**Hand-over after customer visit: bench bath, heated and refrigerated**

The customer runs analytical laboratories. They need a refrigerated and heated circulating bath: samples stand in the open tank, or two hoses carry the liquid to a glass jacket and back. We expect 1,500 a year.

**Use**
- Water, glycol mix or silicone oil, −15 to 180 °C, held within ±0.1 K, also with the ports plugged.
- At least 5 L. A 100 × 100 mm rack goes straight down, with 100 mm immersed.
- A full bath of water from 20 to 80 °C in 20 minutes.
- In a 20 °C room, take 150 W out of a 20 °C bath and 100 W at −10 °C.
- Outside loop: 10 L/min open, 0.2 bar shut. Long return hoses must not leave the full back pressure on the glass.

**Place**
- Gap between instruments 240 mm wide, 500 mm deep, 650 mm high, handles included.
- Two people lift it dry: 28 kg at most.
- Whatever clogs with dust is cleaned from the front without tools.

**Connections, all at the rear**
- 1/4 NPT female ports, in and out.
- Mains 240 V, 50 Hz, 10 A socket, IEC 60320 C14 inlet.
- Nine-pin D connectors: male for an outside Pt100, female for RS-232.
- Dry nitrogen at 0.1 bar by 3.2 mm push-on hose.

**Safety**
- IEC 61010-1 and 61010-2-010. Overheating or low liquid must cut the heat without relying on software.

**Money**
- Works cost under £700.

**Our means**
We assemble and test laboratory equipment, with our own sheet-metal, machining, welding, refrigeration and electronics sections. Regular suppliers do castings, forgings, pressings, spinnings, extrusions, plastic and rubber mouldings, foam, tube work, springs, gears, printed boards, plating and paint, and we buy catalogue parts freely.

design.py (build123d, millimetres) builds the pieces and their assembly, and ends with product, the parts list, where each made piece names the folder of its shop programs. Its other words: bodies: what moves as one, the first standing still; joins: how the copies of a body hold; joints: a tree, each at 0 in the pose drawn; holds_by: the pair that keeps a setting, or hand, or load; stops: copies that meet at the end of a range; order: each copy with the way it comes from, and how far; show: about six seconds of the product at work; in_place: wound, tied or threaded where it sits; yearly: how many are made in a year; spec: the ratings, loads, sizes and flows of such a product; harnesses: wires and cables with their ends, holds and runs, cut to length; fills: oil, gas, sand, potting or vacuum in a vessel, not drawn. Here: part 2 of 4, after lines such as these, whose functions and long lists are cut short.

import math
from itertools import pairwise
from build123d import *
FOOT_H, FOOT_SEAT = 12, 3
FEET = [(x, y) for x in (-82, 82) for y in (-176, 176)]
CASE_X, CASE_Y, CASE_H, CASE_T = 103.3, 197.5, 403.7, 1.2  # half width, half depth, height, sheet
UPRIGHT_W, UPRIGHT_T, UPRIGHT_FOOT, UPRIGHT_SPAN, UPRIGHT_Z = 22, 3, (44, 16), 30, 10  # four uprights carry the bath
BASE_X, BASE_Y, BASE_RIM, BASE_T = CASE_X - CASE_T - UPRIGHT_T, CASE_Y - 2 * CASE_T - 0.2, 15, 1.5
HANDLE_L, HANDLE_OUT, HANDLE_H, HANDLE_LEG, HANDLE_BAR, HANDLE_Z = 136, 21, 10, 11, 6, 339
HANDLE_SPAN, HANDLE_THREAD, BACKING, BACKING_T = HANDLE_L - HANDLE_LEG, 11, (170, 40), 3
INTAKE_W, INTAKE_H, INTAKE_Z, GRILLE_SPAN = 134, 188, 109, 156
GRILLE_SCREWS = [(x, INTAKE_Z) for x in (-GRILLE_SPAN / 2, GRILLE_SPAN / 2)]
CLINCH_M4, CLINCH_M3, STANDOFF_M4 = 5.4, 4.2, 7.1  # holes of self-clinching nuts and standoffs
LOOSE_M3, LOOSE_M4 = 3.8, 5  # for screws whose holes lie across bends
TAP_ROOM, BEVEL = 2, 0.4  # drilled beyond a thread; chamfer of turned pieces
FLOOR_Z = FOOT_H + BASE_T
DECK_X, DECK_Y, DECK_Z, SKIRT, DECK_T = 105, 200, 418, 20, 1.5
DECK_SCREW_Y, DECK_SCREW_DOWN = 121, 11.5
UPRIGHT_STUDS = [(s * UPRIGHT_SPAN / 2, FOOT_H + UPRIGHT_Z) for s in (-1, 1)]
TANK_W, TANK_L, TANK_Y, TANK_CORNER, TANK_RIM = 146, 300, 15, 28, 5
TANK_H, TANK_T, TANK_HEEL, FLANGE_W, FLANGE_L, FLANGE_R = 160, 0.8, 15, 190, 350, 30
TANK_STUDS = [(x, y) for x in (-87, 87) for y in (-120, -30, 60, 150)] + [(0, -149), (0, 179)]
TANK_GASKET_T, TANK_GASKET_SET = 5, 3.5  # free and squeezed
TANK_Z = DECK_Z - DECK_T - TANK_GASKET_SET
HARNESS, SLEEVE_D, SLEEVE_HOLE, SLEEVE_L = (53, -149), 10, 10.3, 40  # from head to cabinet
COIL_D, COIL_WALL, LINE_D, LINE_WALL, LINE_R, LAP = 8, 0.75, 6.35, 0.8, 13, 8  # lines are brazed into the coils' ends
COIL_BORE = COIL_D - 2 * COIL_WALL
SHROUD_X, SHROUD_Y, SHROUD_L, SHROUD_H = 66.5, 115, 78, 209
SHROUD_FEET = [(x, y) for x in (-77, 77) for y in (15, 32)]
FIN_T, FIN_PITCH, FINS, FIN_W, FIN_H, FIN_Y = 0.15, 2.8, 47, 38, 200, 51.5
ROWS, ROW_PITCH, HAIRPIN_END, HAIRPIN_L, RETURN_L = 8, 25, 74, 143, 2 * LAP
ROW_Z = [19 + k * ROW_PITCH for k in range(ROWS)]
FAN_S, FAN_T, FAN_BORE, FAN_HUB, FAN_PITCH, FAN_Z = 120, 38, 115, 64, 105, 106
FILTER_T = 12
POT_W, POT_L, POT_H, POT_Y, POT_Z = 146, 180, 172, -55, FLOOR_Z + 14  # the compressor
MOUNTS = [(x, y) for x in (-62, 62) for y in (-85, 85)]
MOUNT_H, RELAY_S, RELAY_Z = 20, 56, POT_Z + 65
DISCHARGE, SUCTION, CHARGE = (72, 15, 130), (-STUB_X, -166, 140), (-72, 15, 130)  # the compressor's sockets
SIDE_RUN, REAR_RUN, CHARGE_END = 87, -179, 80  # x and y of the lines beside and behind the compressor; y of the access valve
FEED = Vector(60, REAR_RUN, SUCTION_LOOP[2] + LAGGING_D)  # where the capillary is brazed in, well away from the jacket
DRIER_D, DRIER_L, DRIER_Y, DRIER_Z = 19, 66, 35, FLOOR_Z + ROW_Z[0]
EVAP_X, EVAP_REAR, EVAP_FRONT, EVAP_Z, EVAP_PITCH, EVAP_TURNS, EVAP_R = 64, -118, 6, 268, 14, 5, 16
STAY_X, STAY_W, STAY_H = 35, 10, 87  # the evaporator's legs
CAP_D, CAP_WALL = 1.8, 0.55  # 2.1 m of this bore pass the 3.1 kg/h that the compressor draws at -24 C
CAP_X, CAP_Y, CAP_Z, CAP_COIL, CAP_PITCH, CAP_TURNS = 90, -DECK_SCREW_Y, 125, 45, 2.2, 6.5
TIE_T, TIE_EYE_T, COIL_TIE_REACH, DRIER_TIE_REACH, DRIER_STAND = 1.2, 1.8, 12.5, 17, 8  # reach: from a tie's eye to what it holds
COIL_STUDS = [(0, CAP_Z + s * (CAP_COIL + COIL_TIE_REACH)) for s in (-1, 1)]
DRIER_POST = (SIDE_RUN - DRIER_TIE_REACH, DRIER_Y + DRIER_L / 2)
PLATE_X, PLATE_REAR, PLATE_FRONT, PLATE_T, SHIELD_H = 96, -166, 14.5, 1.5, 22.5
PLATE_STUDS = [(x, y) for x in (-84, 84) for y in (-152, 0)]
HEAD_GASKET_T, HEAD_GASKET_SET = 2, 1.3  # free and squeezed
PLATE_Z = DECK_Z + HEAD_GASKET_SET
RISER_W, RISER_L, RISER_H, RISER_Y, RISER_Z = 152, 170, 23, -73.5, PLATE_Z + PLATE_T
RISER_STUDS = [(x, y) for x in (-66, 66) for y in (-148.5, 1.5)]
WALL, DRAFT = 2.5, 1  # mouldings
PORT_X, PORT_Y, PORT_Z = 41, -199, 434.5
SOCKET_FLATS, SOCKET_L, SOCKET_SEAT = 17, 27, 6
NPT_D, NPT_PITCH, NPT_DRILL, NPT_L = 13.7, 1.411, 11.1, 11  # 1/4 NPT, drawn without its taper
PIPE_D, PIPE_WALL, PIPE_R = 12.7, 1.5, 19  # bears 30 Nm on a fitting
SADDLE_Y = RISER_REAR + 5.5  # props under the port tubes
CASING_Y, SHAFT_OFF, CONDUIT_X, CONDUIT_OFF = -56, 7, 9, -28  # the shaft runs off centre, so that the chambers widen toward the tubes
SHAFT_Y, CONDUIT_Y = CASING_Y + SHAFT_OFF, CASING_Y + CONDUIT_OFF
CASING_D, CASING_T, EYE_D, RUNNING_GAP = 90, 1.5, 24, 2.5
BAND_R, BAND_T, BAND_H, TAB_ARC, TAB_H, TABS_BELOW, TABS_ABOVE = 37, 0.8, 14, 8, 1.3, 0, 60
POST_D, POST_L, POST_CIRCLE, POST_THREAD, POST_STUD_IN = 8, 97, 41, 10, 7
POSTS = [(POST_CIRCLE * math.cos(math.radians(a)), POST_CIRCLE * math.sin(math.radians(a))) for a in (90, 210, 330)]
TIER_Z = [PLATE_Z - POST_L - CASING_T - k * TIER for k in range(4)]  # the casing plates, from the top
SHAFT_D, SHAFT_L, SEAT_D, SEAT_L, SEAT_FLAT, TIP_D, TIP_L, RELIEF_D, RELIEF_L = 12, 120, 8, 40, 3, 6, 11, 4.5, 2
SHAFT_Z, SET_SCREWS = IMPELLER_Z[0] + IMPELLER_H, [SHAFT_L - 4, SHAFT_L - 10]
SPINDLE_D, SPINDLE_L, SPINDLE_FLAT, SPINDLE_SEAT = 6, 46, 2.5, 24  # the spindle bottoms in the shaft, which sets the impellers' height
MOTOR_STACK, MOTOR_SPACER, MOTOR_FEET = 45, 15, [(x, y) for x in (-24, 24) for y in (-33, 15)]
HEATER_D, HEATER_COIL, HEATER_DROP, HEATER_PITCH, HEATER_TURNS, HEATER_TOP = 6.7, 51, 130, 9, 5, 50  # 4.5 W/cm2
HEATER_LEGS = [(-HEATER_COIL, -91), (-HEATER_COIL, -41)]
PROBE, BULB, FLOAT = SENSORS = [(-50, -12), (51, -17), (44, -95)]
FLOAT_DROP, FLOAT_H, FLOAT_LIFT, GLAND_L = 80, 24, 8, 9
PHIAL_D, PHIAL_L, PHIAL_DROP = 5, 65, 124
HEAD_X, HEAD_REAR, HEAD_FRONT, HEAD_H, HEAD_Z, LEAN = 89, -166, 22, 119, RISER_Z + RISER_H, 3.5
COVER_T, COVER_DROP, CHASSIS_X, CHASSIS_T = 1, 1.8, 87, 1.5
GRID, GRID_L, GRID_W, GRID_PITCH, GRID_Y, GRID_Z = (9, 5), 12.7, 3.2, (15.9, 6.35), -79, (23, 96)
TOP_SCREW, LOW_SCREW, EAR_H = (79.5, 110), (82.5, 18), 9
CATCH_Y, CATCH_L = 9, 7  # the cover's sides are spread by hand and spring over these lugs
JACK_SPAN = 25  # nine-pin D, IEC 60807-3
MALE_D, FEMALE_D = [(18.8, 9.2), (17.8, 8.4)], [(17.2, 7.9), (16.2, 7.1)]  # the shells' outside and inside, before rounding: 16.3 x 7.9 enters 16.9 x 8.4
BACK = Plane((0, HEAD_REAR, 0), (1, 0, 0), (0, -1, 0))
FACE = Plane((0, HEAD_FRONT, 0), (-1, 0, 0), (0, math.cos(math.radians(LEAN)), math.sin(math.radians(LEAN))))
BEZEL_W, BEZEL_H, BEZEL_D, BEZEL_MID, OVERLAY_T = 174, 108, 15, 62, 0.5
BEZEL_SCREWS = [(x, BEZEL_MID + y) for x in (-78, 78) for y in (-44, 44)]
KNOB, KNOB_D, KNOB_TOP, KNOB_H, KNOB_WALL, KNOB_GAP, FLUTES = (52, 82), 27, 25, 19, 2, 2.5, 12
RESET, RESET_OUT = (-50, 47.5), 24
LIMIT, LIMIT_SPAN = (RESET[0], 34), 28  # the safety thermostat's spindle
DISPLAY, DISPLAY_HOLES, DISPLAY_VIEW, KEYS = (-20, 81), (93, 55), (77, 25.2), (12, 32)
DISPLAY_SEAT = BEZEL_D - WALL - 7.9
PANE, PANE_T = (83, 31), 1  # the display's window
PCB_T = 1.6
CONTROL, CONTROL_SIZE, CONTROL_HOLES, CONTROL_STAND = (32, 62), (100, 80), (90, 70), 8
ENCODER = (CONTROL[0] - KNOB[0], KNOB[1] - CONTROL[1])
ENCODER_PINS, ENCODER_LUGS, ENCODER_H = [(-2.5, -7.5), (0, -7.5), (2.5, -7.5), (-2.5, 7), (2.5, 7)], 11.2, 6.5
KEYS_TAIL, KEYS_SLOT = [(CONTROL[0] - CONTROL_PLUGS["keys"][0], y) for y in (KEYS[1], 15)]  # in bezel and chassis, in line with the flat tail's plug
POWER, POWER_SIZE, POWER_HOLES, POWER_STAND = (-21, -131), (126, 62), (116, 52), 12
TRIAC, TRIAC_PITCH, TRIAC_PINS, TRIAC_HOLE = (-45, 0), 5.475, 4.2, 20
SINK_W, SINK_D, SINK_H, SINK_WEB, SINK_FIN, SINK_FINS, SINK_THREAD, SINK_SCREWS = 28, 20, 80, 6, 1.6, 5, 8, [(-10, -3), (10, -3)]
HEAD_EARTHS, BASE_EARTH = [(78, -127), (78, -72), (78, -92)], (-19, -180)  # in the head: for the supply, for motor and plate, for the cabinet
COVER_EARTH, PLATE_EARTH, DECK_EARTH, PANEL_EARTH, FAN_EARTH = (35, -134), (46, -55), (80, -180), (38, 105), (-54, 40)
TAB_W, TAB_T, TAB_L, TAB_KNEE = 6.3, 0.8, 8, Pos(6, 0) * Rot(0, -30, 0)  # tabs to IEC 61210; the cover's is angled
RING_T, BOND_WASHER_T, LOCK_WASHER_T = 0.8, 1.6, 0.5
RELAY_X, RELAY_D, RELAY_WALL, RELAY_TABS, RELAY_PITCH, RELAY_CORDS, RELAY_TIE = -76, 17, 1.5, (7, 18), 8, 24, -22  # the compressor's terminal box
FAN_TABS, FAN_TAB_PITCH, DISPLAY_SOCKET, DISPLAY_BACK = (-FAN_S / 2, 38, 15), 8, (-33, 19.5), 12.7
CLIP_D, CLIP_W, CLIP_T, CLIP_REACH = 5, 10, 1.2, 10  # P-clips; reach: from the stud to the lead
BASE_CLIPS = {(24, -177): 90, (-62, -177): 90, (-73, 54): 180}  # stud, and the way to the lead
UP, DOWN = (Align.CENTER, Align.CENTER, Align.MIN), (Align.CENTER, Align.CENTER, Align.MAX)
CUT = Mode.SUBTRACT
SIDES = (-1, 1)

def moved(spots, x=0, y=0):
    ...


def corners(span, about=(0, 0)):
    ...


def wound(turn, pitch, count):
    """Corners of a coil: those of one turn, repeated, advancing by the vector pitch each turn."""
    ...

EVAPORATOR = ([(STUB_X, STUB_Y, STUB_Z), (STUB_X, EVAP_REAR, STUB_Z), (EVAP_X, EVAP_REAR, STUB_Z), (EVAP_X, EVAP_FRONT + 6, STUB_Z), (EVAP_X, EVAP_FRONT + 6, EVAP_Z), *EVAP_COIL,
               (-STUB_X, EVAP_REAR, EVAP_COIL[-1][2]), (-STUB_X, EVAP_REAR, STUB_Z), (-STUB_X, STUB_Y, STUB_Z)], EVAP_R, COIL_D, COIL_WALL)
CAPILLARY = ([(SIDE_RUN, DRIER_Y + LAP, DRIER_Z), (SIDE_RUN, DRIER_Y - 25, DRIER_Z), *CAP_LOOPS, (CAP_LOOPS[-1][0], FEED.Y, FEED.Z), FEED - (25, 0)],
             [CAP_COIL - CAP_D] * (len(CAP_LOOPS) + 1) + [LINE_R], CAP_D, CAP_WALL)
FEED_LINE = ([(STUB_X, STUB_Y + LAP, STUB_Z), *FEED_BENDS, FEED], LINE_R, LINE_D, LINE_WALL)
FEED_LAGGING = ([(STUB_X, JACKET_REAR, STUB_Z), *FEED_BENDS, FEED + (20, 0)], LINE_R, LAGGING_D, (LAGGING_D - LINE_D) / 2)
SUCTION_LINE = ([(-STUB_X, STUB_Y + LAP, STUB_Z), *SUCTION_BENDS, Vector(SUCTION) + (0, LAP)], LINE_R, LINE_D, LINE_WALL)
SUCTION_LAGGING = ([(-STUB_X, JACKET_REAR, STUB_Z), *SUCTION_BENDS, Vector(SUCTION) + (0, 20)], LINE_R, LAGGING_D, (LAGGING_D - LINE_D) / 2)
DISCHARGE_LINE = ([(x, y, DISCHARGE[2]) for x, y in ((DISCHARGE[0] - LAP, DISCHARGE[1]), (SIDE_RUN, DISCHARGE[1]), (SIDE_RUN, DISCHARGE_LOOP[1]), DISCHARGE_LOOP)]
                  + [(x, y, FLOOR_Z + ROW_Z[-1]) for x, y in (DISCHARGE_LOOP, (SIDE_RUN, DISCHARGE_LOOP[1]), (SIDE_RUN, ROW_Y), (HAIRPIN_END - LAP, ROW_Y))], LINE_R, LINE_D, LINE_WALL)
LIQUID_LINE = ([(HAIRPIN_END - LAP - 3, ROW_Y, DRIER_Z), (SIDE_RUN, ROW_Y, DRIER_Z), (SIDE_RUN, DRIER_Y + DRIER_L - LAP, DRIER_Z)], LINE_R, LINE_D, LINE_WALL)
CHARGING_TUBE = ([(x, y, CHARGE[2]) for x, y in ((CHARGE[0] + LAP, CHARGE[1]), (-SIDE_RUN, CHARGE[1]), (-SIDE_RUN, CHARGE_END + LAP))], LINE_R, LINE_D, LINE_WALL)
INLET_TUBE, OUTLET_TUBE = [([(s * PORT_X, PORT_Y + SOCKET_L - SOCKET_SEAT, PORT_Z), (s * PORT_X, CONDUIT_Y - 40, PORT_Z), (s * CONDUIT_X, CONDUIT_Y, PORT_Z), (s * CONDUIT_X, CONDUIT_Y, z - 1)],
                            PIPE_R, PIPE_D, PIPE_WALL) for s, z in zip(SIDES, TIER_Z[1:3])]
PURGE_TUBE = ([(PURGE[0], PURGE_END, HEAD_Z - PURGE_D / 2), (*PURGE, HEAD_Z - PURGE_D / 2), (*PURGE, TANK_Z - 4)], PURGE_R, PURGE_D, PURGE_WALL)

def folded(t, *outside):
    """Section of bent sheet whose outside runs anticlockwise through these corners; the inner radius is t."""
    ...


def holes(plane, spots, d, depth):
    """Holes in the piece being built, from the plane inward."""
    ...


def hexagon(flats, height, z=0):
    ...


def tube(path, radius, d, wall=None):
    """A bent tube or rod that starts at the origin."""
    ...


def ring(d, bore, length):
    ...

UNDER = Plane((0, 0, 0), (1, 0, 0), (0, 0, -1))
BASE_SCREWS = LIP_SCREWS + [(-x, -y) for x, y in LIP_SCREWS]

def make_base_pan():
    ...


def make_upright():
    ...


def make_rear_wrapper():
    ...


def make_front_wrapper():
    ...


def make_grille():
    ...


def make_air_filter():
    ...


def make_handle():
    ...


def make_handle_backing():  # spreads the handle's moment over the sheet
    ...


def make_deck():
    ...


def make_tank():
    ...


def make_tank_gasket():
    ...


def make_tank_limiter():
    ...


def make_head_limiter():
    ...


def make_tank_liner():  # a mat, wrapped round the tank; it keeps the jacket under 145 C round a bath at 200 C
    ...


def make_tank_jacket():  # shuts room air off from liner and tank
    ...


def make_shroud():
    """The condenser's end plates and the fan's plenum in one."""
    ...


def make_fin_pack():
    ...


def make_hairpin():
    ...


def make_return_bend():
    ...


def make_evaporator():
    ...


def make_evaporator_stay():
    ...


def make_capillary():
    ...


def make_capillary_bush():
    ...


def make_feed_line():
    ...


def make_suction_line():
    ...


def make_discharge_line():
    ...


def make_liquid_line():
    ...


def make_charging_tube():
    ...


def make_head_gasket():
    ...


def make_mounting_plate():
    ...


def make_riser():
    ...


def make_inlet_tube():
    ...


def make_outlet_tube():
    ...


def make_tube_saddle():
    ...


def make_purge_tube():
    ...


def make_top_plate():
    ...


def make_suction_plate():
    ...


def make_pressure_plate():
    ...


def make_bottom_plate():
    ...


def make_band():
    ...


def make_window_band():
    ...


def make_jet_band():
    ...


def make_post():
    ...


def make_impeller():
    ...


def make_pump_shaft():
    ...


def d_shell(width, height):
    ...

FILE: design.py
def make_cover():
    t, inside = COVER_T, HEAD_REAR + CHASSIS_T
    brow = HEAD_FRONT - (HEAD_H - 2 * t) * math.tan(math.radians(LEAN))
    with BuildPart() as cover:
        with BuildSketch(Plane.XZ.offset(-brow)):
            add(folded(t, (HEAD_X, -COVER_DROP), (HEAD_X, HEAD_H), (0, HEAD_H)))
        extrude(amount=brow - HEAD_REAR - t)
        with BuildSketch(Plane.YZ.offset(HEAD_X)):  # the side follows the front's lean
            Polygon((brow, -COVER_DROP), (HEAD_FRONT, -COVER_DROP), (brow, HEAD_H - 2 * t), align=None)
        extrude(amount=-t)
        with BuildSketch(Plane.YZ.offset(HEAD_X)):
            with Locations((CATCH_Y, CHASSIS_T / 2)):
                Rectangle(CATCH_L + 1.5, CHASSIS_T + 0.9)
            with Locations((inside, HEAD_H)):  # bend relief
                Rectangle(6, 2 * (HEAD_H - TOP_SCREW[1]) + EAR_H + 3)
        extrude(amount=-4 * t, mode=CUT)
        for y, (x, z) in ((inside, TOP_SCREW), (HEAD_REAR - t, LOW_SCREW)):  # ears inside and outside the rear panel
            with BuildSketch(Plane.XY.offset(z)):
                add(folded(t, (x - EAR_H / 2, y), (HEAD_X, y), (HEAD_X, y + 6)))
            extrude(amount=EAR_H / 2, both=True)
        fillet(cover.edges().filter_by(Axis.Y).group_by(Axis.Y)[0].group_by(Axis.X)[0], 3)
        holes(BACK.offset(-CHASSIS_T), [TOP_SCREW], CLINCH_M3, t)
        holes(BACK.offset(t), [LOW_SCREW], LOOSE_M3, t)
        mirror(about=Plane.YZ)
        with BuildSketch(Plane.YZ), Locations(*[(GRID_Y, z) for z in GRID_Z]), GridLocations(*GRID_PITCH, *GRID):
            Rectangle(GRID_L, GRID_W)
        extrude(amount=HEAD_X, both=True, mode=CUT)
    return cover.part


def bezel_form(inset):
    with BuildPart() as form:
        with BuildSketch(), Locations((0, BEZEL_MID)):
            RectangleRounded(BEZEL_W - 2 * inset, BEZEL_H - 2 * inset, 5.5 - inset)
        extrude(amount=BEZEL_D - inset, taper=DRAFT)
        chamfer(form.edges().group_by(Axis.Z)[-1], 3 - 0.6 * inset)
    return form.part


def bezel_openings():
    with BuildSketch() as openings:
        with Locations(DISPLAY):
            RectangleRounded(*DISPLAY_VIEW, 1.5)
        with Locations(KEYS_TAIL):
            SlotOverall(16, 3)
        for spot, d in ((KNOB, 6.8), (LIMIT, 6.8), (RESET, 4.8)):
            with Locations(spot):
                Circle(d / 2)
    return openings.sketch


def make_bezel():
    inside = BEZEL_D - WALL
    with BuildPart() as bezel:
        add(bezel_form(0))
        add(bezel_form(WALL), mode=CUT)
        for spots, z, d, pilot in ((BEZEL_SCREWS, 0, 6, 2.5), (corners(DISPLAY_HOLES, DISPLAY), DISPLAY_SEAT, 4.6, 1.9)):  # screw bosses
            with Locations(Plane.XY.offset(z)), Locations(*spots):
                Cone(d / 2, d / 2 + 0.15, inside - z, align=UP)
                Cone(pilot / 2, pilot / 2 - 0.11, inside - z - 1, align=UP, mode=CUT)
        with BuildSketch(Plane.XY.offset(inside)):
            add(bezel_openings())
        extrude(amount=WALL, mode=CUT)
        with BuildSketch(Plane.XY.offset(BEZEL_D)), Locations(DISPLAY):  # the window's seat
            RectangleRounded(PANE[0] + 0.6, PANE[1] + 0.6, 2)
        extrude(amount=-PANE_T, mode=CUT)
        with BuildSketch(Plane.XY.offset(BEZEL_D)), Locations(LIMIT), PolarLocations(6, 6, -45, 270, endpoint=True):  # the limit's scale
            Rectangle(2.5, 0.7)
        extrude(amount=-0.3, mode=CUT)
    return bezel.part


def make_overlay():
    with BuildPart() as overlay:
        with BuildSketch():
            with Locations((0, BEZEL_MID)):
                RectangleRounded(BEZEL_W - 12, BEZEL_H - 12, 4)
            add(bezel_openings(), mode=CUT)
            with Locations(LIMIT):
                Circle(7.8, mode=CUT)
            with Locations(KNOB):
                Circle(KNOB_D / 2 + 2, mode=CUT)
        extrude(amount=OVERLAY_T)
    return overlay.part


def make_display_window():
    with BuildPart() as window:
        with BuildSketch():
            RectangleRounded(*PANE, 2)
        extrude(amount=PANE_T)
    return window.part


def knob_room():
    with BuildPart() as room:
        Cone(KNOB_D / 2 - KNOB_WALL, KNOB_TOP / 2 - KNOB_WALL, KNOB_H - KNOB_WALL, align=UP)
    return room.part


def make_knob():
    inside = KNOB_H - KNOB_WALL
    with BuildPart() as knob:
        Cone(KNOB_D / 2, KNOB_TOP / 2, KNOB_H, align=UP)
        fillet(knob.edges().group_by(Axis.Z)[-1], 1)
        with PolarLocations(KNOB_D / 2 + 1, FLUTES, 15):
            Cylinder(1.6, 3 * KNOB_H, rotation=(0, -3, 0), mode=CUT)
        add(knob_room(), mode=CUT)
        with Locations((0, 0, 3)):  # the boss pushes onto a 6 mm shaft, 4.5 across its flat
            Cone(4.1, 4.25, inside - 3, align=UP)
        for d, depth in ((6.1, 8), (5.5, inside - 3)):
            with BuildSketch(Plane.XY.offset(3)):
                Circle(d / 2)
                split(bisect_by=Plane.XZ.offset(-1.56))
            extrude(amount=depth, taper=0.52, mode=CUT)
        with BuildSketch(Plane.XY.offset(3)):  # slit, so that a spring ring closes the boss
            Rectangle(10, 1.4)
        extrude(amount=8, taper=DRAFT, mode=CUT)
    return knob.part


def make_control_board():
    top = Plane.XY.offset(PCB_T)
    with BuildPart() as board:
        Box(*CONTROL_SIZE, PCB_T, align=UP)
        holes(top, corners(CONTROL_HOLES), 3.2, PCB_T)
        holes(top, moved(ENCODER_PINS, *ENCODER), 1, PCB_T)
        holes(top, moved([(s * ENCODER_LUGS / 2, 0) for s in SIDES], *ENCODER), 2.6, PCB_T)
    return board.part


def make_power_board():
    top = Plane.XY.offset(PCB_T)
    with BuildPart() as board:
        Box(*POWER_SIZE, PCB_T, align=UP)
        holes(top, corners(POWER_HOLES) + moved(SINK_SCREWS, *TRIAC), 3.2, PCB_T)
        holes(top, moved([(k * TRIAC_PITCH, TRIAC_PINS) for k in (-1, 0, 1)], *TRIAC), 1.5, PCB_T)
    return board.part


def sink_section():
    with BuildSketch() as section:
        Rectangle(SINK_W, SINK_WEB, align=(Align.CENTER, Align.MAX))
        with GridLocations((SINK_W - SINK_FIN) / (SINK_FINS - 1), 0, SINK_FINS, 1):
            Rectangle(SINK_FIN, SINK_D, align=(Align.CENTER, Align.MAX))
        fillet(section.vertices(), 0.6)
    return section.sketch


def make_heat_sink():
    with BuildPart() as sink:
        extrude(sink_section(), SINK_H)
        for face, spots in ((UNDER, [(x, -y) for x, y in SINK_SCREWS]), (Plane.ZX, [(TRIAC_HOLE, 0)])):
            holes(face, spots, 3, SINK_THREAD)
            holes(face, spots, 2.5, SINK_THREAD + TAP_ROOM)
            with Locations(face.offset(-SINK_THREAD - TAP_ROOM)), Locations(*spots):
                Cone(0, 1.25, 0.75, align=DOWN, mode=CUT)
    return sink.part


# Bought units

def terminal_board():  # start relay and overload; live, neutral and earth have two tabs each, for the supply and the fan
    out, root = RELAY_TABS
    with BuildPart() as board:
        Box(RELAY_S, RELAY_S, 9, align=DOWN)
        with Locations((0, root)):
            Box(RELAY_S - 6, 8, 2 * out, align=(Align.CENTER, Align.MIN, Align.MIN))
        with Locations((0, root - TAB_L / 2, out)), GridLocations(RELAY_PITCH, 0, 6, 1):
            Box(TAB_T, TAB_L, TAB_W)
        with Locations((0, RELAY_TIE)), GridLocations(RELAY_CORDS, 0, 2, 1):  # cord anchors
            Box(5, 8, 4, align=UP)
            Box(5, 4, 2, align=UP, mode=CUT)
    return board.part


def make_terminal_cover():
    with BuildPart() as cover:
        Box(RELAY_S, RELAY_S, RELAY_D, align=UP)
        Box(RELAY_S - 2 * RELAY_WALL, RELAY_S - 2 * RELAY_WALL, RELAY_D - RELAY_WALL, align=UP, mode=CUT)
        with Locations((0, -RELAY_S / 2)), GridLocations(RELAY_CORDS, 0, 2, 1):  # the leads enter from below, away from drips
            Box(9, 2 * RELAY_WALL, 11.5, align=UP, mode=CUT)
    return cover.part


def make_compressor():
    with BuildPart() as pot:
        with BuildSketch(Plane.XY.offset(2)):
            SlotOverall(POT_L, POT_W, rotation=90)
        extrude(amount=POT_H)
        fillet(pot.edges().group_by(Axis.Z)[-1], 50)
        fillet(pot.edges().group_by(Axis.Z)[0], 35)
        with BuildSketch(Plane.XY.offset(POT_H / 2)):  # the shell's seam
            SlotOverall(POT_L + 3, POT_W + 3, rotation=90)
        extrude(amount=6)
        with BuildSketch():
            RectangleRounded(2 * MOUNTS[-1][0] + 24, 2 * MOUNTS[-1][1] + 24, 12)
            with Locations(*MOUNTS):
                Circle(8, mode=CUT)
        extrude(amount=3)
        add(Plane((RELAY_X, 0, RELAY_Z - POT_Z), (0, -1, 0), (-1, 0, 0)).location * terminal_board())
        for mouth, way in ((DISCHARGE, (1, 0, 0)), (SUCTION, (0, -1, 0)), (CHARGE, (-1, 0, 0))):
            with Locations(Plane(Vector(mouth) - (0, POT_Y, POT_Z), z_dir=way)):
                Cylinder(COIL_D / 2, 35, align=DOWN)
                Cylinder(COIL_BORE / 2, 2 * LAP, align=DOWN, mode=CUT)
    return pot.part


def make_access_valve():  # 1/4 SAE flare, under its cap; the circuit is evacuated here and charged with 62 g of R134a
    with BuildPart() as valve:
        Cylinder(4.75, 22, align=UP)
        add(hexagon(11, 6, LAP))
        add(hexagon(14, 12, 18))
        Cylinder(COIL_BORE / 2, LAP, align=UP, mode=CUT)
        Cylinder(2, 24, align=UP, mode=CUT)
    return valve.part


def make_compressor_mount():
    with BuildPart() as mount:
        add(ring(22, 6.4, MOUNT_H))
        add(Pos(0, 0, POT_Z - FLOOR_Z) * ring(24, 16, 3), mode=CUT)
    return mount.part


def make_drier():
    with BuildPart() as drier:
        with BuildSketch(Plane.XZ):
            Polygon((CAP_D / 2 + 0.05, 0), (2, 0), (2, 6), (DRIER_D / 2, 14), (DRIER_D / 2, DRIER_L - 14), (4, DRIER_L - LAP), (4, DRIER_L), (COIL_BORE / 2, DRIER_L), (COIL_BORE / 2, 12), (CAP_D / 2 + 0.05, 7), align=None)
        revolve()
    return drier.part


def make_fan_frame():
    with BuildPart() as frame:
        with BuildSketch(Plane.XY, Plane.XY.offset(FAN_T - 5)):
            RectangleRounded(FAN_S, FAN_S, 6)
            Circle(FAN_BORE / 2, mode=CUT)
            with GridLocations(FAN_PITCH, FAN_PITCH, 2, 2):
                Circle(4.3 / 2, mode=CUT)
        extrude(amount=5)
        add(ring(FAN_S - 0.4, FAN_BORE, FAN_T))
        Cylinder(FAN_HUB / 2, 5, align=UP)
        with PolarLocations((FAN_BORE + FAN_HUB) / 4, 3):
            Box((FAN_BORE - FAN_HUB) / 2 + 2, 5, 5, align=UP)
        with Locations(FAN_TABS):  # terminal block with two 2.8 tabs
            Box(8, 10, 20, align=(Align.MIN, Align.CENTER, Align.CENTER))
            with Locations(*[(-TAB_L / 2, 0, s * FAN_TAB_PITCH / 2) for s in SIDES]):
                Box(TAB_L, 2.8, 0.5)
        holes(Plane.XY.offset(5), [FAN_EARTH], 4, 5)
    return frame.part


def fan_wheel(d, hub, height):
    with BuildPart() as wheel:
        with Locations((0, 0, height / 2)), PolarLocations(d / 4 + hub / 8, 5):
            Box(d / 2 - hub / 4, 1.4 * height, 1.2, rotation=(40, 0, 0))
        Cylinder(d / 2, height, align=UP, mode=Mode.INTERSECT)
        Cylinder(hub / 2, height, align=UP)
    return wheel.part


def make_fan_rotor():
    return fan_wheel(FAN_BORE - 3, FAN_HUB, FAN_T - 6)


def make_motor():
    middle = -2 - MOTOR_STACK / 2
    with BuildPart() as motor:
        with Locations((0, -10, middle)):  # laminations
            Box(61, 64, MOTOR_STACK)
        with Locations((0, -36, middle)):  # coil
            Box(35, 34, MOTOR_STACK + 22)
        with Locations((0, -36, -MOTOR_STACK - 13)), GridLocations(18, 0, 2, 1):  # flag receptacles lead away from the fan
            Box(TAB_T, TAB_W, TAB_L, align=DOWN)
        with Locations((24, -36, -MOTOR_STACK - 2)):  # earth tab
            Box(TAB_T, TAB_W, TAB_L, align=DOWN)
        with Locations((0, 0, middle)):  # bearing brackets
            Box(59, 13, MOTOR_STACK + 4)
            Box(36, 13, MOTOR_STACK + 18)
            Cylinder(8, MOTOR_STACK + 32)
            Cylinder(15, MOTOR_STACK + 4, mode=CUT)
            Cylinder(SPINDLE_D / 2 + 0.04, MOTOR_STACK + 32, mode=CUT)
        with Locations(*MOTOR_FEET):
            Cylinder(4, 2, align=DOWN)
            Cylinder(2, 25, align=UP)
    return motor.part


def make_motor_rotor():
    with BuildPart() as rotor:
        add(Pos(0, 0, -MOTOR_STACK - 38) * fan_wheel(58, 16, 10))  # its own cooling fan
        with Locations((0, 0, SPINDLE_L)):
            Cylinder(SPINDLE_D / 2, SPINDLE_L + MOTOR_STACK + 30, align=DOWN)
        chamfer(rotor.edges().group_by(Axis.Z)[-1], 2 * BEVEL)
        with Locations((SPINDLE_FLAT, 0, 29)):  # a sunk flat, from which the set screws can't slide
            Box(1, SPINDLE_D, 11, align=(Align.MIN, Align.CENTER, Align.CENTER), mode=CUT)
        with Locations((0, 0, -2 - MOTOR_STACK / 2)):
            Cylinder(14.7, MOTOR_STACK + 3.6)
    return rotor.part


def gland(thread):
    with BuildPart() as fitting:
        add(hexagon(thread + 4, -4))
        Cylinder(thread / 2, GLAND_L, align=UP)
    return fitting.part


def make_heater():
    turn = [(i * HEATER_COIL, CASING_Y + j * HEATER_COIL, -HEATER_DROP) for i, j in ((-1, 1), (1, 1), (1, -1), (-1, -1))]
    coil, (first, last), fitting = wound(turn, (0, 0, HEATER_PITCH), 4 * HEATER_TURNS), HEATER_LEGS, gland(10)
    path = [(*first, HEATER_TOP - 10), (*first, -HEATER_DROP), *coil, (*last, coil[-1][2]), (*last, HEATER_TOP - 10)]
    with BuildPart() as heater:
        add(Pos(path[0]) * tube(path, [12] + [HEATER_COIL - 3] * len(coil) + [12], HEATER_D))
        with Locations(*HEATER_LEGS):
            add(fitting)
            Box(6.3, 0.8, HEATER_TOP, align=UP)
    return heater.part


def make_probe():
    with BuildPart() as probe:
        add(gland(8))
        Cylinder(1.5, 100, align=DOWN)
    return probe.part


def make_limit_pocket():  # stands 5.6 clear of the heater's coil
    with BuildPart() as pocket:
        add(gland(8))
        Cylinder(PHIAL_D / 2 + 0.5, PHIAL_DROP + 1, align=DOWN)
        holes(Plane.XY.offset(GLAND_L), [(0, 0)], PHIAL_D + 0.2, PHIAL_DROP + GLAND_L)
    return pocket.part


def make_limit_capillary():  # from the phial to the thermostat
    end = (ON_LIMIT * Pos(0, -4, -30)).position - (*BULB, PLATE_Z - PHIAL_DROP + PHIAL_L)
    return tube([(0, 0, 0), (0, 0, end.Z), (0, end.Y, end.Z)], 4, 1.2)


def make_float_stem():
    with BuildPart() as stem:
        add(gland(8))
        Cylinder(4, FLOAT_DROP, align=DOWN)
        with Locations((0, 0, -FLOAT_DROP - 1), (0, 0, FLOAT_H + FLOAT_LIFT - FLOAT_DROP)):
            Cylinder(6.5, 1, align=UP)
    return stem.part


def make_float():
    with BuildPart() as buoy:
        Cylinder(12, FLOAT_H, align=UP)
        fillet(buoy.edges().filter_by(GeomType.CIRCLE), 5)
        Cylinder(4.3, FLOAT_H, align=UP, mode=CUT)
    return buoy.part


def make_thermostat():
    with BuildPart() as body:
        Box(44, 36, 30, align=DOWN)
        with Locations((0, 18, -22)), GridLocations(20, 0, 2, 1):
            Box(6.3, 16, 0.8)
        holes(Plane.XY, [(s * LIMIT_SPAN / 2, 0) for s in SIDES], 4, 8)
        holes(Plane.XY, [(0, 0)], 6.1, 8)
        holes(Plane.XY, [(0, RESET[1] - LIMIT[1])], 4.1, 10)
    return body.part


def make_thermostat_spindle():
    with BuildPart() as spindle:
        Cylinder(3, BEZEL_D + CHASSIS_T + 7.9, align=DOWN)
        Box(6, 1, 3, rotation=(0, 0, 45), mode=CUT)
    return spindle.part


def make_reset_button():
    with BuildPart() as button:
        Cylinder(2, RESET_OUT + CHASSIS_T + 8, align=DOWN)
        fillet(button.edges().group_by(Axis.Z)[-1], 0.5)
    return button.part


def snaps(plane, half):
    """Barbs that spring out behind the rear panel, on the unit being built."""
    with BuildSketch(plane) as barbs:
        for s in SIDES:
            Polygon(*[(s * (half - 0.5), -CHASSIS_T - 0.1), (s * (half - 0.5), -CHASSIS_T - 7), (s * (half + 0.6), -CHASSIS_T - 0.1)][::s], align=None)
    extrude(barbs.sketch, 4, both=True)


def make_breaker():
    with BuildPart() as breaker:
        Box(25, 49, 2, align=UP)
        chamfer(breaker.edges().group_by(Axis.Z)[-1], 0.8)
        Box(21.7, 43.7, 32, align=DOWN)
        snaps(Plane.YZ, 22)
        with Locations((0, 0, -32)), GridLocations(11, 28, 2, 2):
            Box(0.8, 6.3, 9, align=DOWN)
        Box(16.4, 30.4, 24, mode=CUT)
    return breaker.part


def make_rocker():
    with BuildPart() as rocker:
        with BuildSketch(Plane.YZ):
            Circle(15)
            Polygon((-16, -3), (16, -3), (16, 16), (0, 4.5), (-16, 3), align=None, mode=Mode.INTERSECT)
        extrude(amount=8, both=True)
    return rocker.part


def make_mains_inlet():  # IEC 60320 C14
    with BuildPart() as inlet:
        with BuildSketch():
            RectangleRounded(34, 24, 3)
        extrude(amount=3)
        Box(27.1, 19.6, 16, align=DOWN)
        snaps(Plane.XZ, 13.75)
        with BuildSketch(Plane.XY.offset(3)):
            Polygon((-12.3, -8.3), (12.3, -8.3), (12.3, 3.3), (7.3, 8.3), (-7.3, 8.3), (-12.3, 3.3), align=None)
        extrude(amount=-16.5, mode=CUT)
        with Locations((-7, -2, -14), (7, -2, -14), (0, 2, -14)):
            Box(2, 4, 15.5, align=UP)
            Box(0.8, 6.3, 10, align=DOWN)
    return inlet.part


D_PINS = [(2.77 * (k - 2), 1.42) for k in range(5)] + [(2.77 * (k - 1.5), -1.42) for k in range(4)]


def make_d_shell(outside, inside):
    with BuildPart() as shell:
        Box(30.8, 12.5, 1, align=DOWN)
        with GridLocations(JACK_SPAN, 0, 2, 1):
            Cylinder(2.7, 5, align=DOWN)
            Cylinder(1.5, 5, align=DOWN, mode=CUT)
        extrude(d_shell(*outside), 6, both=True)
        extrude(d_shell(*inside), 6, both=True, mode=CUT)
    return shell.part


def d_insert(male):
    with BuildPart() as insert:
        extrude(Pos(0, 0, -6) * d_shell(*(MALE_D if male else FEMALE_D)[1]), 7 if male else 12.2)
        with Locations(*[(x, y, -9) for x, y in D_PINS]):
            Cylinder(0.5, 14.5, align=UP)
        if not male:
            holes(Plane.XY.offset(6.2), D_PINS, 1.3, 5)
    return insert.part


def make_jack_screw():
    with BuildPart() as jack:
        add(hexagon(4.75, 4.8))
        Cylinder(3, 0.6, align=UP)
        Cylinder(1.5, 6, align=DOWN)
        holes(Plane.XY.offset(4.8), [(0, 0)], 2.8, 4)
    return jack.part


def make_port_socket():  # 1/4 NPT
    with BuildPart() as socket:
        add(hexagon(SOCKET_FLATS, SOCKET_L, -SOCKET_L))  # held by a spanner while a fitting is tightened
        for end in (0, -1):
            chamfer(socket.edges().group_by(Axis.Z)[end], 2 * BEVEL)
        Cylinder(NPT_DRILL / 2, SOCKET_L, align=DOWN, mode=CUT)
        Cylinder(NPT_D / 2, NPT_L, align=DOWN, mode=CUT)
        holes(UNDER.offset(SOCKET_L), [(0, 0)], PIPE_D + 0.1, SOCKET_SEAT)  # weld socket
    return socket.part


def make_port_adapter():  # 1/4 NPT
    with BuildPart() as adapter:
        add(hexagon(16, 8))
        Cone(16, 8, 8, align=UP, mode=Mode.INTERSECT)
        Cylinder(6.5, 10, align=UP)
        Cylinder(NPT_D / 2, NPT_L, align=DOWN)
        Cylinder(4, 30, mode=CUT)
    return adapter.part


def make_display():
    with BuildPart() as display:
        Box(98, 60, PCB_T, align=DOWN)
        Box(96.8, 39.5, 7.6, align=UP)
        with Locations((-20, 19.5)):  # serial adapter
            Box(41.5, 19, 10.5, align=DOWN)
        with Locations((*DISPLAY_SOCKET, -DISPLAY_BACK)):  # upright JST XH socket
            Box(13.9, 7.3, 7, align=UP)
            Box(12.5, 5.9, 5.2, align=UP, mode=CUT)
        holes(Plane.XY, corners(DISPLAY_HOLES), 3, PCB_T)
    return display.part


def make_keys():
    with BuildPart() as keys:
        Box(69, 20, 0.8, align=UP)
        with BuildSketch(), GridLocations(16, 0, 4, 1):
            RectangleRounded(12, 12, 2)
        extrude(amount=1.2)
    return keys.part


def make_encoder():
    with BuildPart() as encoder:
        Box(12, 13.2, ENCODER_H, align=DOWN)
        with Locations((0, 0, 1.5 - ENCODER_H)):
            Box(6, 15.6, 0.4)
            with Locations(*ENCODER_PINS):
                Box(0.8, 0.4, 5, align=DOWN)
            with GridLocations(ENCODER_LUGS, 0, 2, 1):
                Box(0.6, 2.1, 5, align=DOWN)
        add(ring(7, 5.1, 7))
    return encoder.part


def make_encoder_shaft():
    with BuildPart() as shaft:
        with Locations((0, 0, 30)):
            Cylinder(2.5, 29.9, align=DOWN)
            Cylinder(3, 22.5, align=DOWN)
        with Locations((0, 1.5, 30)):
            Box(6, 6, 12, align=(Align.CENTER, Align.MIN, Align.MAX), mode=CUT)
    return shaft.part

def make_triac():
    with BuildPart() as triac:
        with Locations((0, 0, 4)):
            Box(15.2, 1.5, 20.5, align=(Align.CENTER, Align.MIN, Align.MIN))
            Box(15.2, 4.5, 12.5, align=(Align.CENTER, Align.MIN, Align.MIN))
        with Locations((0, TRIAC_PINS, 0.5)), GridLocations(TRIAC_PITCH, 0, 3, 1):
            Box(1.2, 0.6, 8)
        holes(Plane.ZX.offset(1.5), [(TRIAC_HOLE, 0)], 4.1, 1.5)
    return triac.part


# Standard parts

def make_foot():
    with BuildPart() as foot:
        Cone(8.5, 10, FOOT_H, align=UP)
        fillet(foot.edges().group_by(Axis.Z)[0], 1.2)
        Cylinder(4.3 / 2, FOOT_H, align=UP, mode=CUT)
        Cylinder(4.5, FOOT_H - FOOT_SEAT, align=UP, mode=CUT)
    return foot.part


def make_grommet():
    with BuildPart() as grommet:
        add(Pos(0, 0, -2) * ring(15, 8, CHASSIS_T + 4))
        add(ring(18, 12, CHASSIS_T), mode=CUT)
    return grommet.part


def make_v_ring():  # turns with the shaft; its lip presses on the mounting plate and keeps vapour out of the head
    bore = SHAFT_D / 2 - 0.3
    with BuildPart() as seal:
        with BuildSketch(Plane.XZ):
            Polygon((bore, 4.5), (bore, 1.4), (8.7, -0.3), (9, 0.3), (6.9, 1.6), (9, 1.9), (8.4, 4.5), align=None)
        revolve()
    return seal.part


def eye_tie(reach, rise, width, height):
    """A cable tie, screwed down at the origin, round a bundle of this section that runs along y."""
    with BuildPart() as tie:
        add(ring(8.8, 4.4, TIE_EYE_T))
        with Locations((7.4, 0, 0)):
            Box(6.4, 6.2, 4.6, align=UP)
        with BuildSketch(Plane.XZ), Locations((reach, rise)):
            SlotOverall(height + 2 * TIE_T, width + 2 * TIE_T, rotation=90)
            SlotOverall(height, width, rotation=90, mode=CUT)
        extrude(amount=3.6 / 2, both=True)
    return tie.part


def make_earth_tab():
    with BuildPart() as tab:
        with BuildSketch():
            Circle(4)
            Rectangle(TAB_KNEE.position.X, TAB_W, align=(Align.MIN, Align.CENTER))
            Circle(4.3 / 2, mode=CUT)
        extrude(amount=TAB_T)
        with Locations(TAB_KNEE):
            Box(TAB_L, TAB_W, TAB_T, align=(Align.MIN, Align.CENTER, Align.MIN))
    return tab.part


def make_cable_clip():
    """A P-clip, screwed down at the origin, round a lead that runs along y."""
    with BuildPart() as clip:
        with BuildSketch(Plane.XZ):
            with Locations((-CLIP_W / 2, 0)):
                Rectangle(CLIP_REACH + CLIP_W / 2, 2 * CLIP_T, align=Align.MIN)
            with Locations((CLIP_REACH, CLIP_T + CLIP_D / 2)):
                Circle(CLIP_T + CLIP_D / 2)
                Circle(CLIP_D / 2, mode=CUT)
        extrude(amount=CLIP_W / 2, both=True)
        fillet(clip.edges().filter_by(Axis.Z).group_by(Axis.X)[0], 4)
        Hole(4.4 / 2)
    return clip.part


def pan_screw(d, length, head, high):
    with BuildPart() as screw:
        Cylinder(head / 2, high, align=UP)
        fillet(screw.edges().group_by(Axis.Z)[-1], 0.55 * high)
        Cylinder(d / 2, length, align=DOWN)
        with Locations((0, 0, high)), PolarLocations(0, 2, 0, 180):
            Box(0.55 * head, 0.22 * d, 1.2 * high, mode=CUT)
    return screw.part


def cap_screw(d, length, head, key):
    with BuildPart() as screw:
        Cylinder(head / 2, d, align=UP)
        Cylinder(d / 2, length, align=DOWN)
        add(hexagon(key, -d / 2, d), mode=CUT)
    return screw.part


def make_thumb_screw():
    with BuildPart() as screw:
        Cylinder(8, 3.5, align=UP)
        chamfer(screw.edges().filter_by(GeomType.CIRCLE), 0.4)
        Cylinder(2, 8, align=DOWN)
    return screw.part


def make_set_screw():
    with BuildPart() as screw:
        Cylinder(1.5, 4, align=DOWN)
        add(hexagon(1.5, -1.5), mode=CUT)
    return screw.part


def stud(d, length, welded=False):
    with BuildPart() as pin:
        Cylinder(d / 2, length, align=UP)
        if welded:
            Cylinder(5.5 / 2, 1, align=UP)
    return pin.part


def nut(d, flats, height):
    with BuildPart() as part:
        add(hexagon(flats, height))
        Cylinder(d / 2, height, align=UP, mode=CUT)
    return part.part


def lock_nut(d, flats, height, overall):
    with BuildPart() as part:
        add(nut(d, flats, height))
        add(ring(0.9 * flats, d, overall))
    return part.part


def clinch_nut(d, shank, body, height):
    with BuildPart() as part:
        add(ring(body, d, height))
        add(Pos(0, 0, -0.9) * ring(shank, d, 0.9))
    return part.part


def make_dome_nut():
    with BuildPart() as dome:
        Cylinder(3.3, 8, align=UP)
        fillet(dome.edges().group_by(Axis.Z)[-1], 3.1)
        add(hexagon(7, 3.2))
        Cylinder(2, 6, align=UP, mode=CUT)
    return dome.part


# Places

def facing(point, way):
    return Plane(point, z_dir=way).location


def spread(place, spots, piece, z=0, flip=False):
    return [place * Pos(x, y, z) * Rot(180 * flip, 0, 0) * piece for x, y in spots]


X, Y, Z = (1, 0, 0), (0, 1, 0), (0, 0, 1)
LEFT, REAR, BELOW = (-1, 0, 0), (0, -1, 0), (0, 0, -1)
OUT, IN = tuple(FACE.z_dir), tuple(-FACE.z_dir)
ON_BASE, ON_DECK, ON_PLATE, ON_HEAD = [Pos(0, 0, z) for z in (FOOT_H, DECK_Z, PLATE_Z, HEAD_Z)]
ON_BACK, ON_FACE = ON_HEAD * BACK.location, ON_HEAD * FACE.location
ON_FRONT = ON_BASE * Rot(0, 0, 180) * Plane.XZ.offset(CASE_Y).location
ON_SHROUD = Pos(0, SHROUD_Y, FLOOR_Z)
ON_FAN = ON_SHROUD * Pos(0, -FAN_T, FAN_Z) * Rot(-90, 0, 0)
ON_MOTOR = ON_HEAD * Plane((0, SHAFT_Y, CHASSIS_T + MOTOR_SPACER), REAR, BELOW).location
ON_POWER = ON_HEAD * Pos(*POWER, POWER_STAND)
ON_SINK = ON_POWER * Pos(*TRIAC, PCB_T)
ON_CONTROL = ON_FACE * Pos(*CONTROL, -CONTROL_STAND) * Rot(0, 180, 0)
ON_ENCODER = ON_FACE * Pos(*KNOB, ENCODER_H - CONTROL_STAND)
ON_LIMIT = ON_FACE * Pos(*LIMIT, -CHASSIS_T)
ENDS = [ON_BASE * Rot(0, 0, turn) for turn in (0, 180)]
BACKINGS = [end * Plane((0, CASE_T - CASE_Y, HANDLE_Z), X, Y).location for end in ENDS]
UPRIGHTS = [Plane((i * (BASE_X + UPRIGHT_T), j * DECK_SCREW_Y, 0), (0, -i, 0), (-i, 0, 0)).location for i in SIDES for j in SIDES]
COIL_TIES = [UPRIGHTS[2] * Pos(*spot, UPRIGHT_T) * Rot(0, 0, -90 * s) for s, spot in zip(SIDES, COIL_STUDS)]
ON_DRIER_POST = ON_BASE * Pos(*DRIER_POST, DRIER_STAND)
ON_SHAFT = Pos(0, SHAFT_Y) * Rot(0, 0, -90)  # a key reaches the set screws through the air tunnel
ON_RELAY = Plane((RELAY_X, POT_Y, RELAY_Z), REAR, LEFT).location
ON_FLOOR, ON_PAN, ON_SLEEVE = ON_HEAD * Pos(0, 0, CHASSIS_T), Pos(0, 0, FLOOR_Z), Pos(*HARNESS, TANK_Z - 4)
ON_FAN_EARTH = ON_FAN * Pos(*FAN_EARTH) * Rot(180, 0, 0)
EARTHS = [ON_FLOOR * Pos(*spot) for spot in HEAD_EARTHS] + [ON_PAN * Pos(*BASE_EARTH)]
BONDS = [Plane(spot, LEFT, way).location for spot, way in (((*COVER_EARTH, HEAD_Z + HEAD_H - COVER_T), BELOW), ((*PLATE_EARTH, RISER_Z), Z), ((*DECK_EARTH, DECK_Z - DECK_T), BELOW),
                                                           ((PANEL_EARTH[0], HEAD_REAR + CHASSIS_T, HEAD_Z + PANEL_EARTH[1]), Y))]
SEATS = EARTHS + [place * Pos(0, 0, BOND_WASHER_T) for place in BONDS]  # of the ring terminals: the bare sheet, or a washer round a weld stud's flange
RINGS = {"supply": 1, "head": 2, "cabinet": 1, "base": 2, "cover": 1, "plate": 1, "deck": 2, "panel": 1}  # on each seat
STACKS = [place * Pos(0, 0, count * RING_T) for place, count in zip(SEATS, RINGS.values())]
ON_TAB = SEATS[list(RINGS).index("cover")]
CLIPS = [ON_PAN * Pos(*spot) * Rot(0, 0, turn) for spot, turn in BASE_CLIPS.items()] + [UPRIGHTS[0] * Pos(*COIL_STUDS[0], UPRIGHT_T) * Rot(0, 0, -90)]

if __name__ == "__main__":
    m3, m4, m5, m4_nut, m6_washer = pan_screw(3, 6, 5.6, 2.4), pan_screw(4, 8, 8, 3.1), pan_screw(5, 12, 9.5, 3.7), nut(4, 7, 3.2), ring(12, 6.4, 1.6)
    m4_short, m3_clinch, m4_clinch = pan_screw(4, 6, 8, 3.1), clinch_nut(3, CLINCH_M3, 6.3, 1.5), clinch_nut(4, CLINCH_M4, 7.9, 2)
    handle, hairpin, return_bend, impeller = make_handle(), make_hairpin(), make_return_bend(), make_impeller()
    socket, adapter, upright, backing, set_screw = make_port_socket(), make_port_adapter(), make_upright(), make_handle_backing(), make_set_screw()
    clinch_stud, weld_stud, earth_washer, casing_spacer = stud(4, 10), stud(4, 8, True), ring(8, 4.3, LOCK_WASHER_T), ring(6, 4.2, BAND_H)
    cable_clip, clip_stud, m4_washer = make_cable_clip(), stud(4, 12), ring(9, 4.3, 0.8)
    coil_tie = eye_tie(COIL_TIE_REACH, BASE_X - CAP_X, CAP_D, math.ceil(CAP_TURNS) * CAP_PITCH)
    assembly = Compound(children=[
        ON_BASE * make_base_pan(),  # Base pan
        *spread(ON_BASE, FEET + BASE_SCREWS, m4_clinch, BASE_T),  # Base nut
        *spread(Pos(), FEET, make_foot()),  # Foot
        *spread(ON_BASE, FEET, m4, -FOOT_SEAT, True),  # Foot screw
        *[place * upright for place in UPRIGHTS],  # Upright
        *[copy for place in UPRIGHTS for copy in spread(place, UPRIGHT_STUDS, clinch_stud)],  # Upright stud
        *[copy for place in UPRIGHTS for copy in spread(place, UPRIGHT_STUDS, m4_nut, UPRIGHT_T + BASE_T)],  # Upright nut
        *[place * Pos(0, DECK_Z - DECK_SCREW_DOWN, UPRIGHT_T) * m4_clinch for place in UPRIGHTS],  # Wrapper nut
        ENDS[0] * make_rear_wrapper(),  # Rear wrapper
        ENDS[1] * make_front_wrapper(),  # Front wrapper
        *spread(ON_BASE, BASE_SCREWS, m4_short, -CASE_T, True),  # Wrapper screw
        *[end * Pos(0, -CASE_Y, HANDLE_Z - HANDLE_H / 2) * handle for end in ENDS],  # Handle
        *[place * backing for place in BACKINGS],  # Handle backing
        *[place * Pos(s * HANDLE_SPAN / 2, 0, BACKING_T) * m5 for place in BACKINGS for s in SIDES],  # Handle screw
        ON_FRONT * Pos(0, INTAKE_Z) * make_grille(),  # Grille
        *spread(ON_FRONT, GRILLE_SCREWS, m4_clinch, -CASE_T, True),  # Grille nut
        *spread(ON_FRONT, GRILLE_SCREWS, make_thumb_screw(), CASE_T),  # Thumb screw
        ON_FRONT * Pos(0, INTAKE_Z, -FILTER_T) * make_air_filter(),  # Air filter
        ON_DECK * make_deck(),  # Deck
        *[facing((i * DECK_X, j * DECK_SCREW_Y, DECK_Z - DECK_SCREW_DOWN), (i, 0, 0)) * m4 for i in SIDES for j in SIDES],  # Deck screw
        Pos(0, TANK_Y, TANK_Z) * make_tank(),  # Tank
        Pos(0, TANK_Y, TANK_Z + (TANK_GASKET_T + TANK_GASKET_SET) / 2) * make_tank_gasket(),  # Tank gasket
        *spread(ON_DECK, TANK_STUDS, stud(4, 10, True), -DECK_T, True),  # Tank stud
        *spread(Pos(), TANK_STUDS, make_tank_limiter(), TANK_Z),  # Tank limiter
        *spread(Pos(), TANK_STUDS, m4_nut, TANK_Z - TANK_T, True),  # Tank nut
        Pos(0, TANK_Y, TANK_Z - TANK_T) * make_tank_liner(),  # Tank liner
        Pos(0, TANK_Y, TANK_Z - TANK_T) * make_tank_jacket(),  # Tank jacket
        Pos(0, POT_Y, POT_Z) * make_compressor(),  # Compressor
        ON_RELAY * make_terminal_cover(),  # Terminal cover
        *spread(Pos(0, POT_Y), MOUNTS, make_compressor_mount(), FLOOR_Z),  # Compressor mount
        *spread(Pos(0, POT_Y), MOUNTS, stud(6, 35), FOOT_H),  # Mount stud
        *spread(Pos(0, POT_Y), MOUNTS, ring(18, 6.4, 1.6), FLOOR_Z + MOUNT_H),  # Mount washer
        *spread(Pos(0, POT_Y), MOUNTS, lock_nut(6, 10, 5.2, 7), FLOOR_Z + MOUNT_H + 1.6),  # Mount nut
        ON_SHROUD * make_shroud(),  # Shroud
        *spread(ON_SHROUD, SHROUD_FEET, clinch_stud, -BASE_T),  # Shroud stud
        *spread(ON_SHROUD, SHROUD_FEET, m4_nut, CASE_T),  # Shroud nut
        ON_SHROUD * Plane((-(FINS - 1) * FIN_PITCH / 2, FIN_Y, sum(ROW_Z) / ROWS), Y, X).location * make_fin_pack(),  # Fin pack
        *[ON_SHROUD * Pos(HAIRPIN_END, FIN_Y, z) * Rot(0, 0, 180) * hairpin for z in ROW_Z[::2]],  # Hairpin
        *[ON_SHROUD * Pos(HAIRPIN_END - LAP, FIN_Y, z) * return_bend for z in ROW_Z[1:-1:2]],  # Return bend
        ON_FAN * make_fan_frame(),  # Fan frame
        ON_FAN * Pos(0, 0, 5.4) * make_fan_rotor(),  # Fan rotor
        *spread(ON_FAN, corners((FAN_PITCH, FAN_PITCH)), pan_screw(4, 45, 8, 3.1), 0, True),  # Fan screw
        *spread(ON_FAN, corners((FAN_PITCH, FAN_PITCH)), m4_clinch, FAN_T + CASE_T),  # Fan nut
        Pos(DISCHARGE_LINE[0][0]) * make_discharge_line(),  # Discharge line
        Pos(LIQUID_LINE[0][0]) * make_liquid_line(),  # Liquid line
        facing((SIDE_RUN, DRIER_Y, DRIER_Z), Y) * make_drier(),  # Drier
        ON_BASE * Pos(*DRIER_POST) * ring(STANDOFF_M4, 4, DRIER_STAND),  # Drier standoff
        ON_DRIER_POST * eye_tie(DRIER_TIE_REACH, DRIER_Z - FOOT_H - DRIER_STAND, DRIER_D, DRIER_D),  # Drier tie
        ON_DRIER_POST * Pos(0, 0, TIE_EYE_T) * cap_screw(4, 8, 7, 3),  # Drier screw
        Pos(CAPILLARY[0][0]) * make_capillary(),  # Capillary
        *spread(UPRIGHTS[2], COIL_STUDS, clinch_stud),  # Coil stud
        *[place * coil_tie for place in COIL_TIES],  # Coil tie
        *[place * Pos(0, 0, TIE_EYE_T) * m4_nut for place in COIL_TIES],  # Coil nut
        facing(FEED, LEFT) * make_capillary_bush(),  # Capillary bush
        Pos(FEED_LINE[0][0]) * make_feed_line(),  # Feed line
        Pos(EVAPORATOR[0][0]) * make_evaporator(),  # Evaporator
        *spread(Pos(0, EVAP_FRONT + COIL_D / 2, TANK_Z - TANK_H + STAY_H / 2) * Rot(-90, 0, 0), [(s * STAY_X, 0) for s in SIDES], make_evaporator_stay()),  # Evaporator stay
        Pos(SUCTION_LINE[0][0]) * make_suction_line(),  # Suction line
        Pos(SUCTION_LAGGING[0][0]) * tube(*SUCTION_LAGGING),  # Suction lagging
        Pos(FEED_LAGGING[0][0]) * tube(*FEED_LAGGING),  # Feed lagging
        Pos(CHARGING_TUBE[0][0]) * make_charging_tube(),  # Charging tube
        facing((-SIDE_RUN, CHARGE_END, CHARGE[2]), Y) * make_access_valve(),  # Access valve
        ON_DECK * Pos(0, 0, (HEAD_GASKET_T + HEAD_GASKET_SET) / 2) * make_head_gasket(),  # Head gasket
        ON_PLATE * make_mounting_plate(),  # Mounting plate
        *spread(ON_DECK, PLATE_STUDS, weld_stud),  # Deck stud
        *spread(ON_DECK, PLATE_STUDS, make_head_limiter()),  # Head limiter
        *spread(ON_PLATE, PLATE_STUDS, m4_washer, PLATE_T),  # Deck washer
        *spread(ON_PLATE, PLATE_STUDS, make_dome_nut(), PLATE_T + 0.8),  # Dome nut
        Pos(0, 0, RISER_Z) * make_riser(),  # Riser
        *spread(ON_PLATE, RISER_STUDS, stud(4, 30, True), PLATE_T),  # Riser stud
        *spread(ON_HEAD, RISER_STUDS, m4_nut, CHASSIS_T),  # Riser nut
        *spread(Pos(0, SADDLE_Y, RISER_Z) * Rot(90, 0, 0), [(s * PORT_X, 0) for s in SIDES], make_tube_saddle()),  # Tube saddle
        Pos(INLET_TUBE[0][0]) * make_inlet_tube(),  # Inlet tube
        Pos(OUTLET_TUBE[0][0]) * make_outlet_tube(),  # Outlet tube
        *[Pos(s * PORT_X, PORT_Y, PORT_Z) * Rot(90, 0, 0) * socket for s in SIDES],  # Port socket
        *[Pos(s * PORT_X, PORT_Y - 3, PORT_Z) * Rot(90, 0, 0) * adapter for s in SIDES],  # Port adapter
        Pos(PURGE_TUBE[0][0]) * make_purge_tube(),  # Purge tube
        ON_SLEEVE * ring(SLEEVE_D, 7, SLEEVE_L),  # Harness sleeve
        *spread(ON_PLATE * Pos(0, CASING_Y), POSTS, make_post()),  # Post
        *spread(ON_PLATE * Pos(0, CASING_Y), POSTS, m4, PLATE_T),  # Post screw
        Pos(0, CASING_Y, TIER_Z[0]) * make_top_plate(),  # Top plate
        Pos(0, CASING_Y, TIER_Z[1]) * make_suction_plate(),  # Suction plate
        Pos(0, CASING_Y, TIER_Z[2]) * make_pressure_plate(),  # Pressure plate
        Pos(0, CASING_Y, TIER_Z[3]) * make_bottom_plate(),  # Bottom plate
        Pos(0, CASING_Y, TIER_Z[1] + CASING_T) * make_window_band(),  # Window band
        Pos(0, CASING_Y, TIER_Z[2] + CASING_T) * make_band(),  # Band
        Pos(0, CASING_Y, TIER_Z[3] + CASING_T) * make_jet_band(),  # Jet band
        *[Pos(x, CASING_Y + y, z + CASING_T) * casing_spacer for z in TIER_Z[1:] for x, y in POSTS],  # Casing spacer
        *spread(ON_PLATE * Pos(0, CASING_Y), POSTS, Cylinder(2, 60, align=DOWN), POST_STUD_IN - POST_L),  # Casing stud
        *spread(Pos(0, CASING_Y), POSTS, m4_nut, TIER_Z[3], True),  # Casing nut
        ON_SHAFT * Pos(0, 0, SHAFT_Z) * make_pump_shaft(),  # Pump shaft
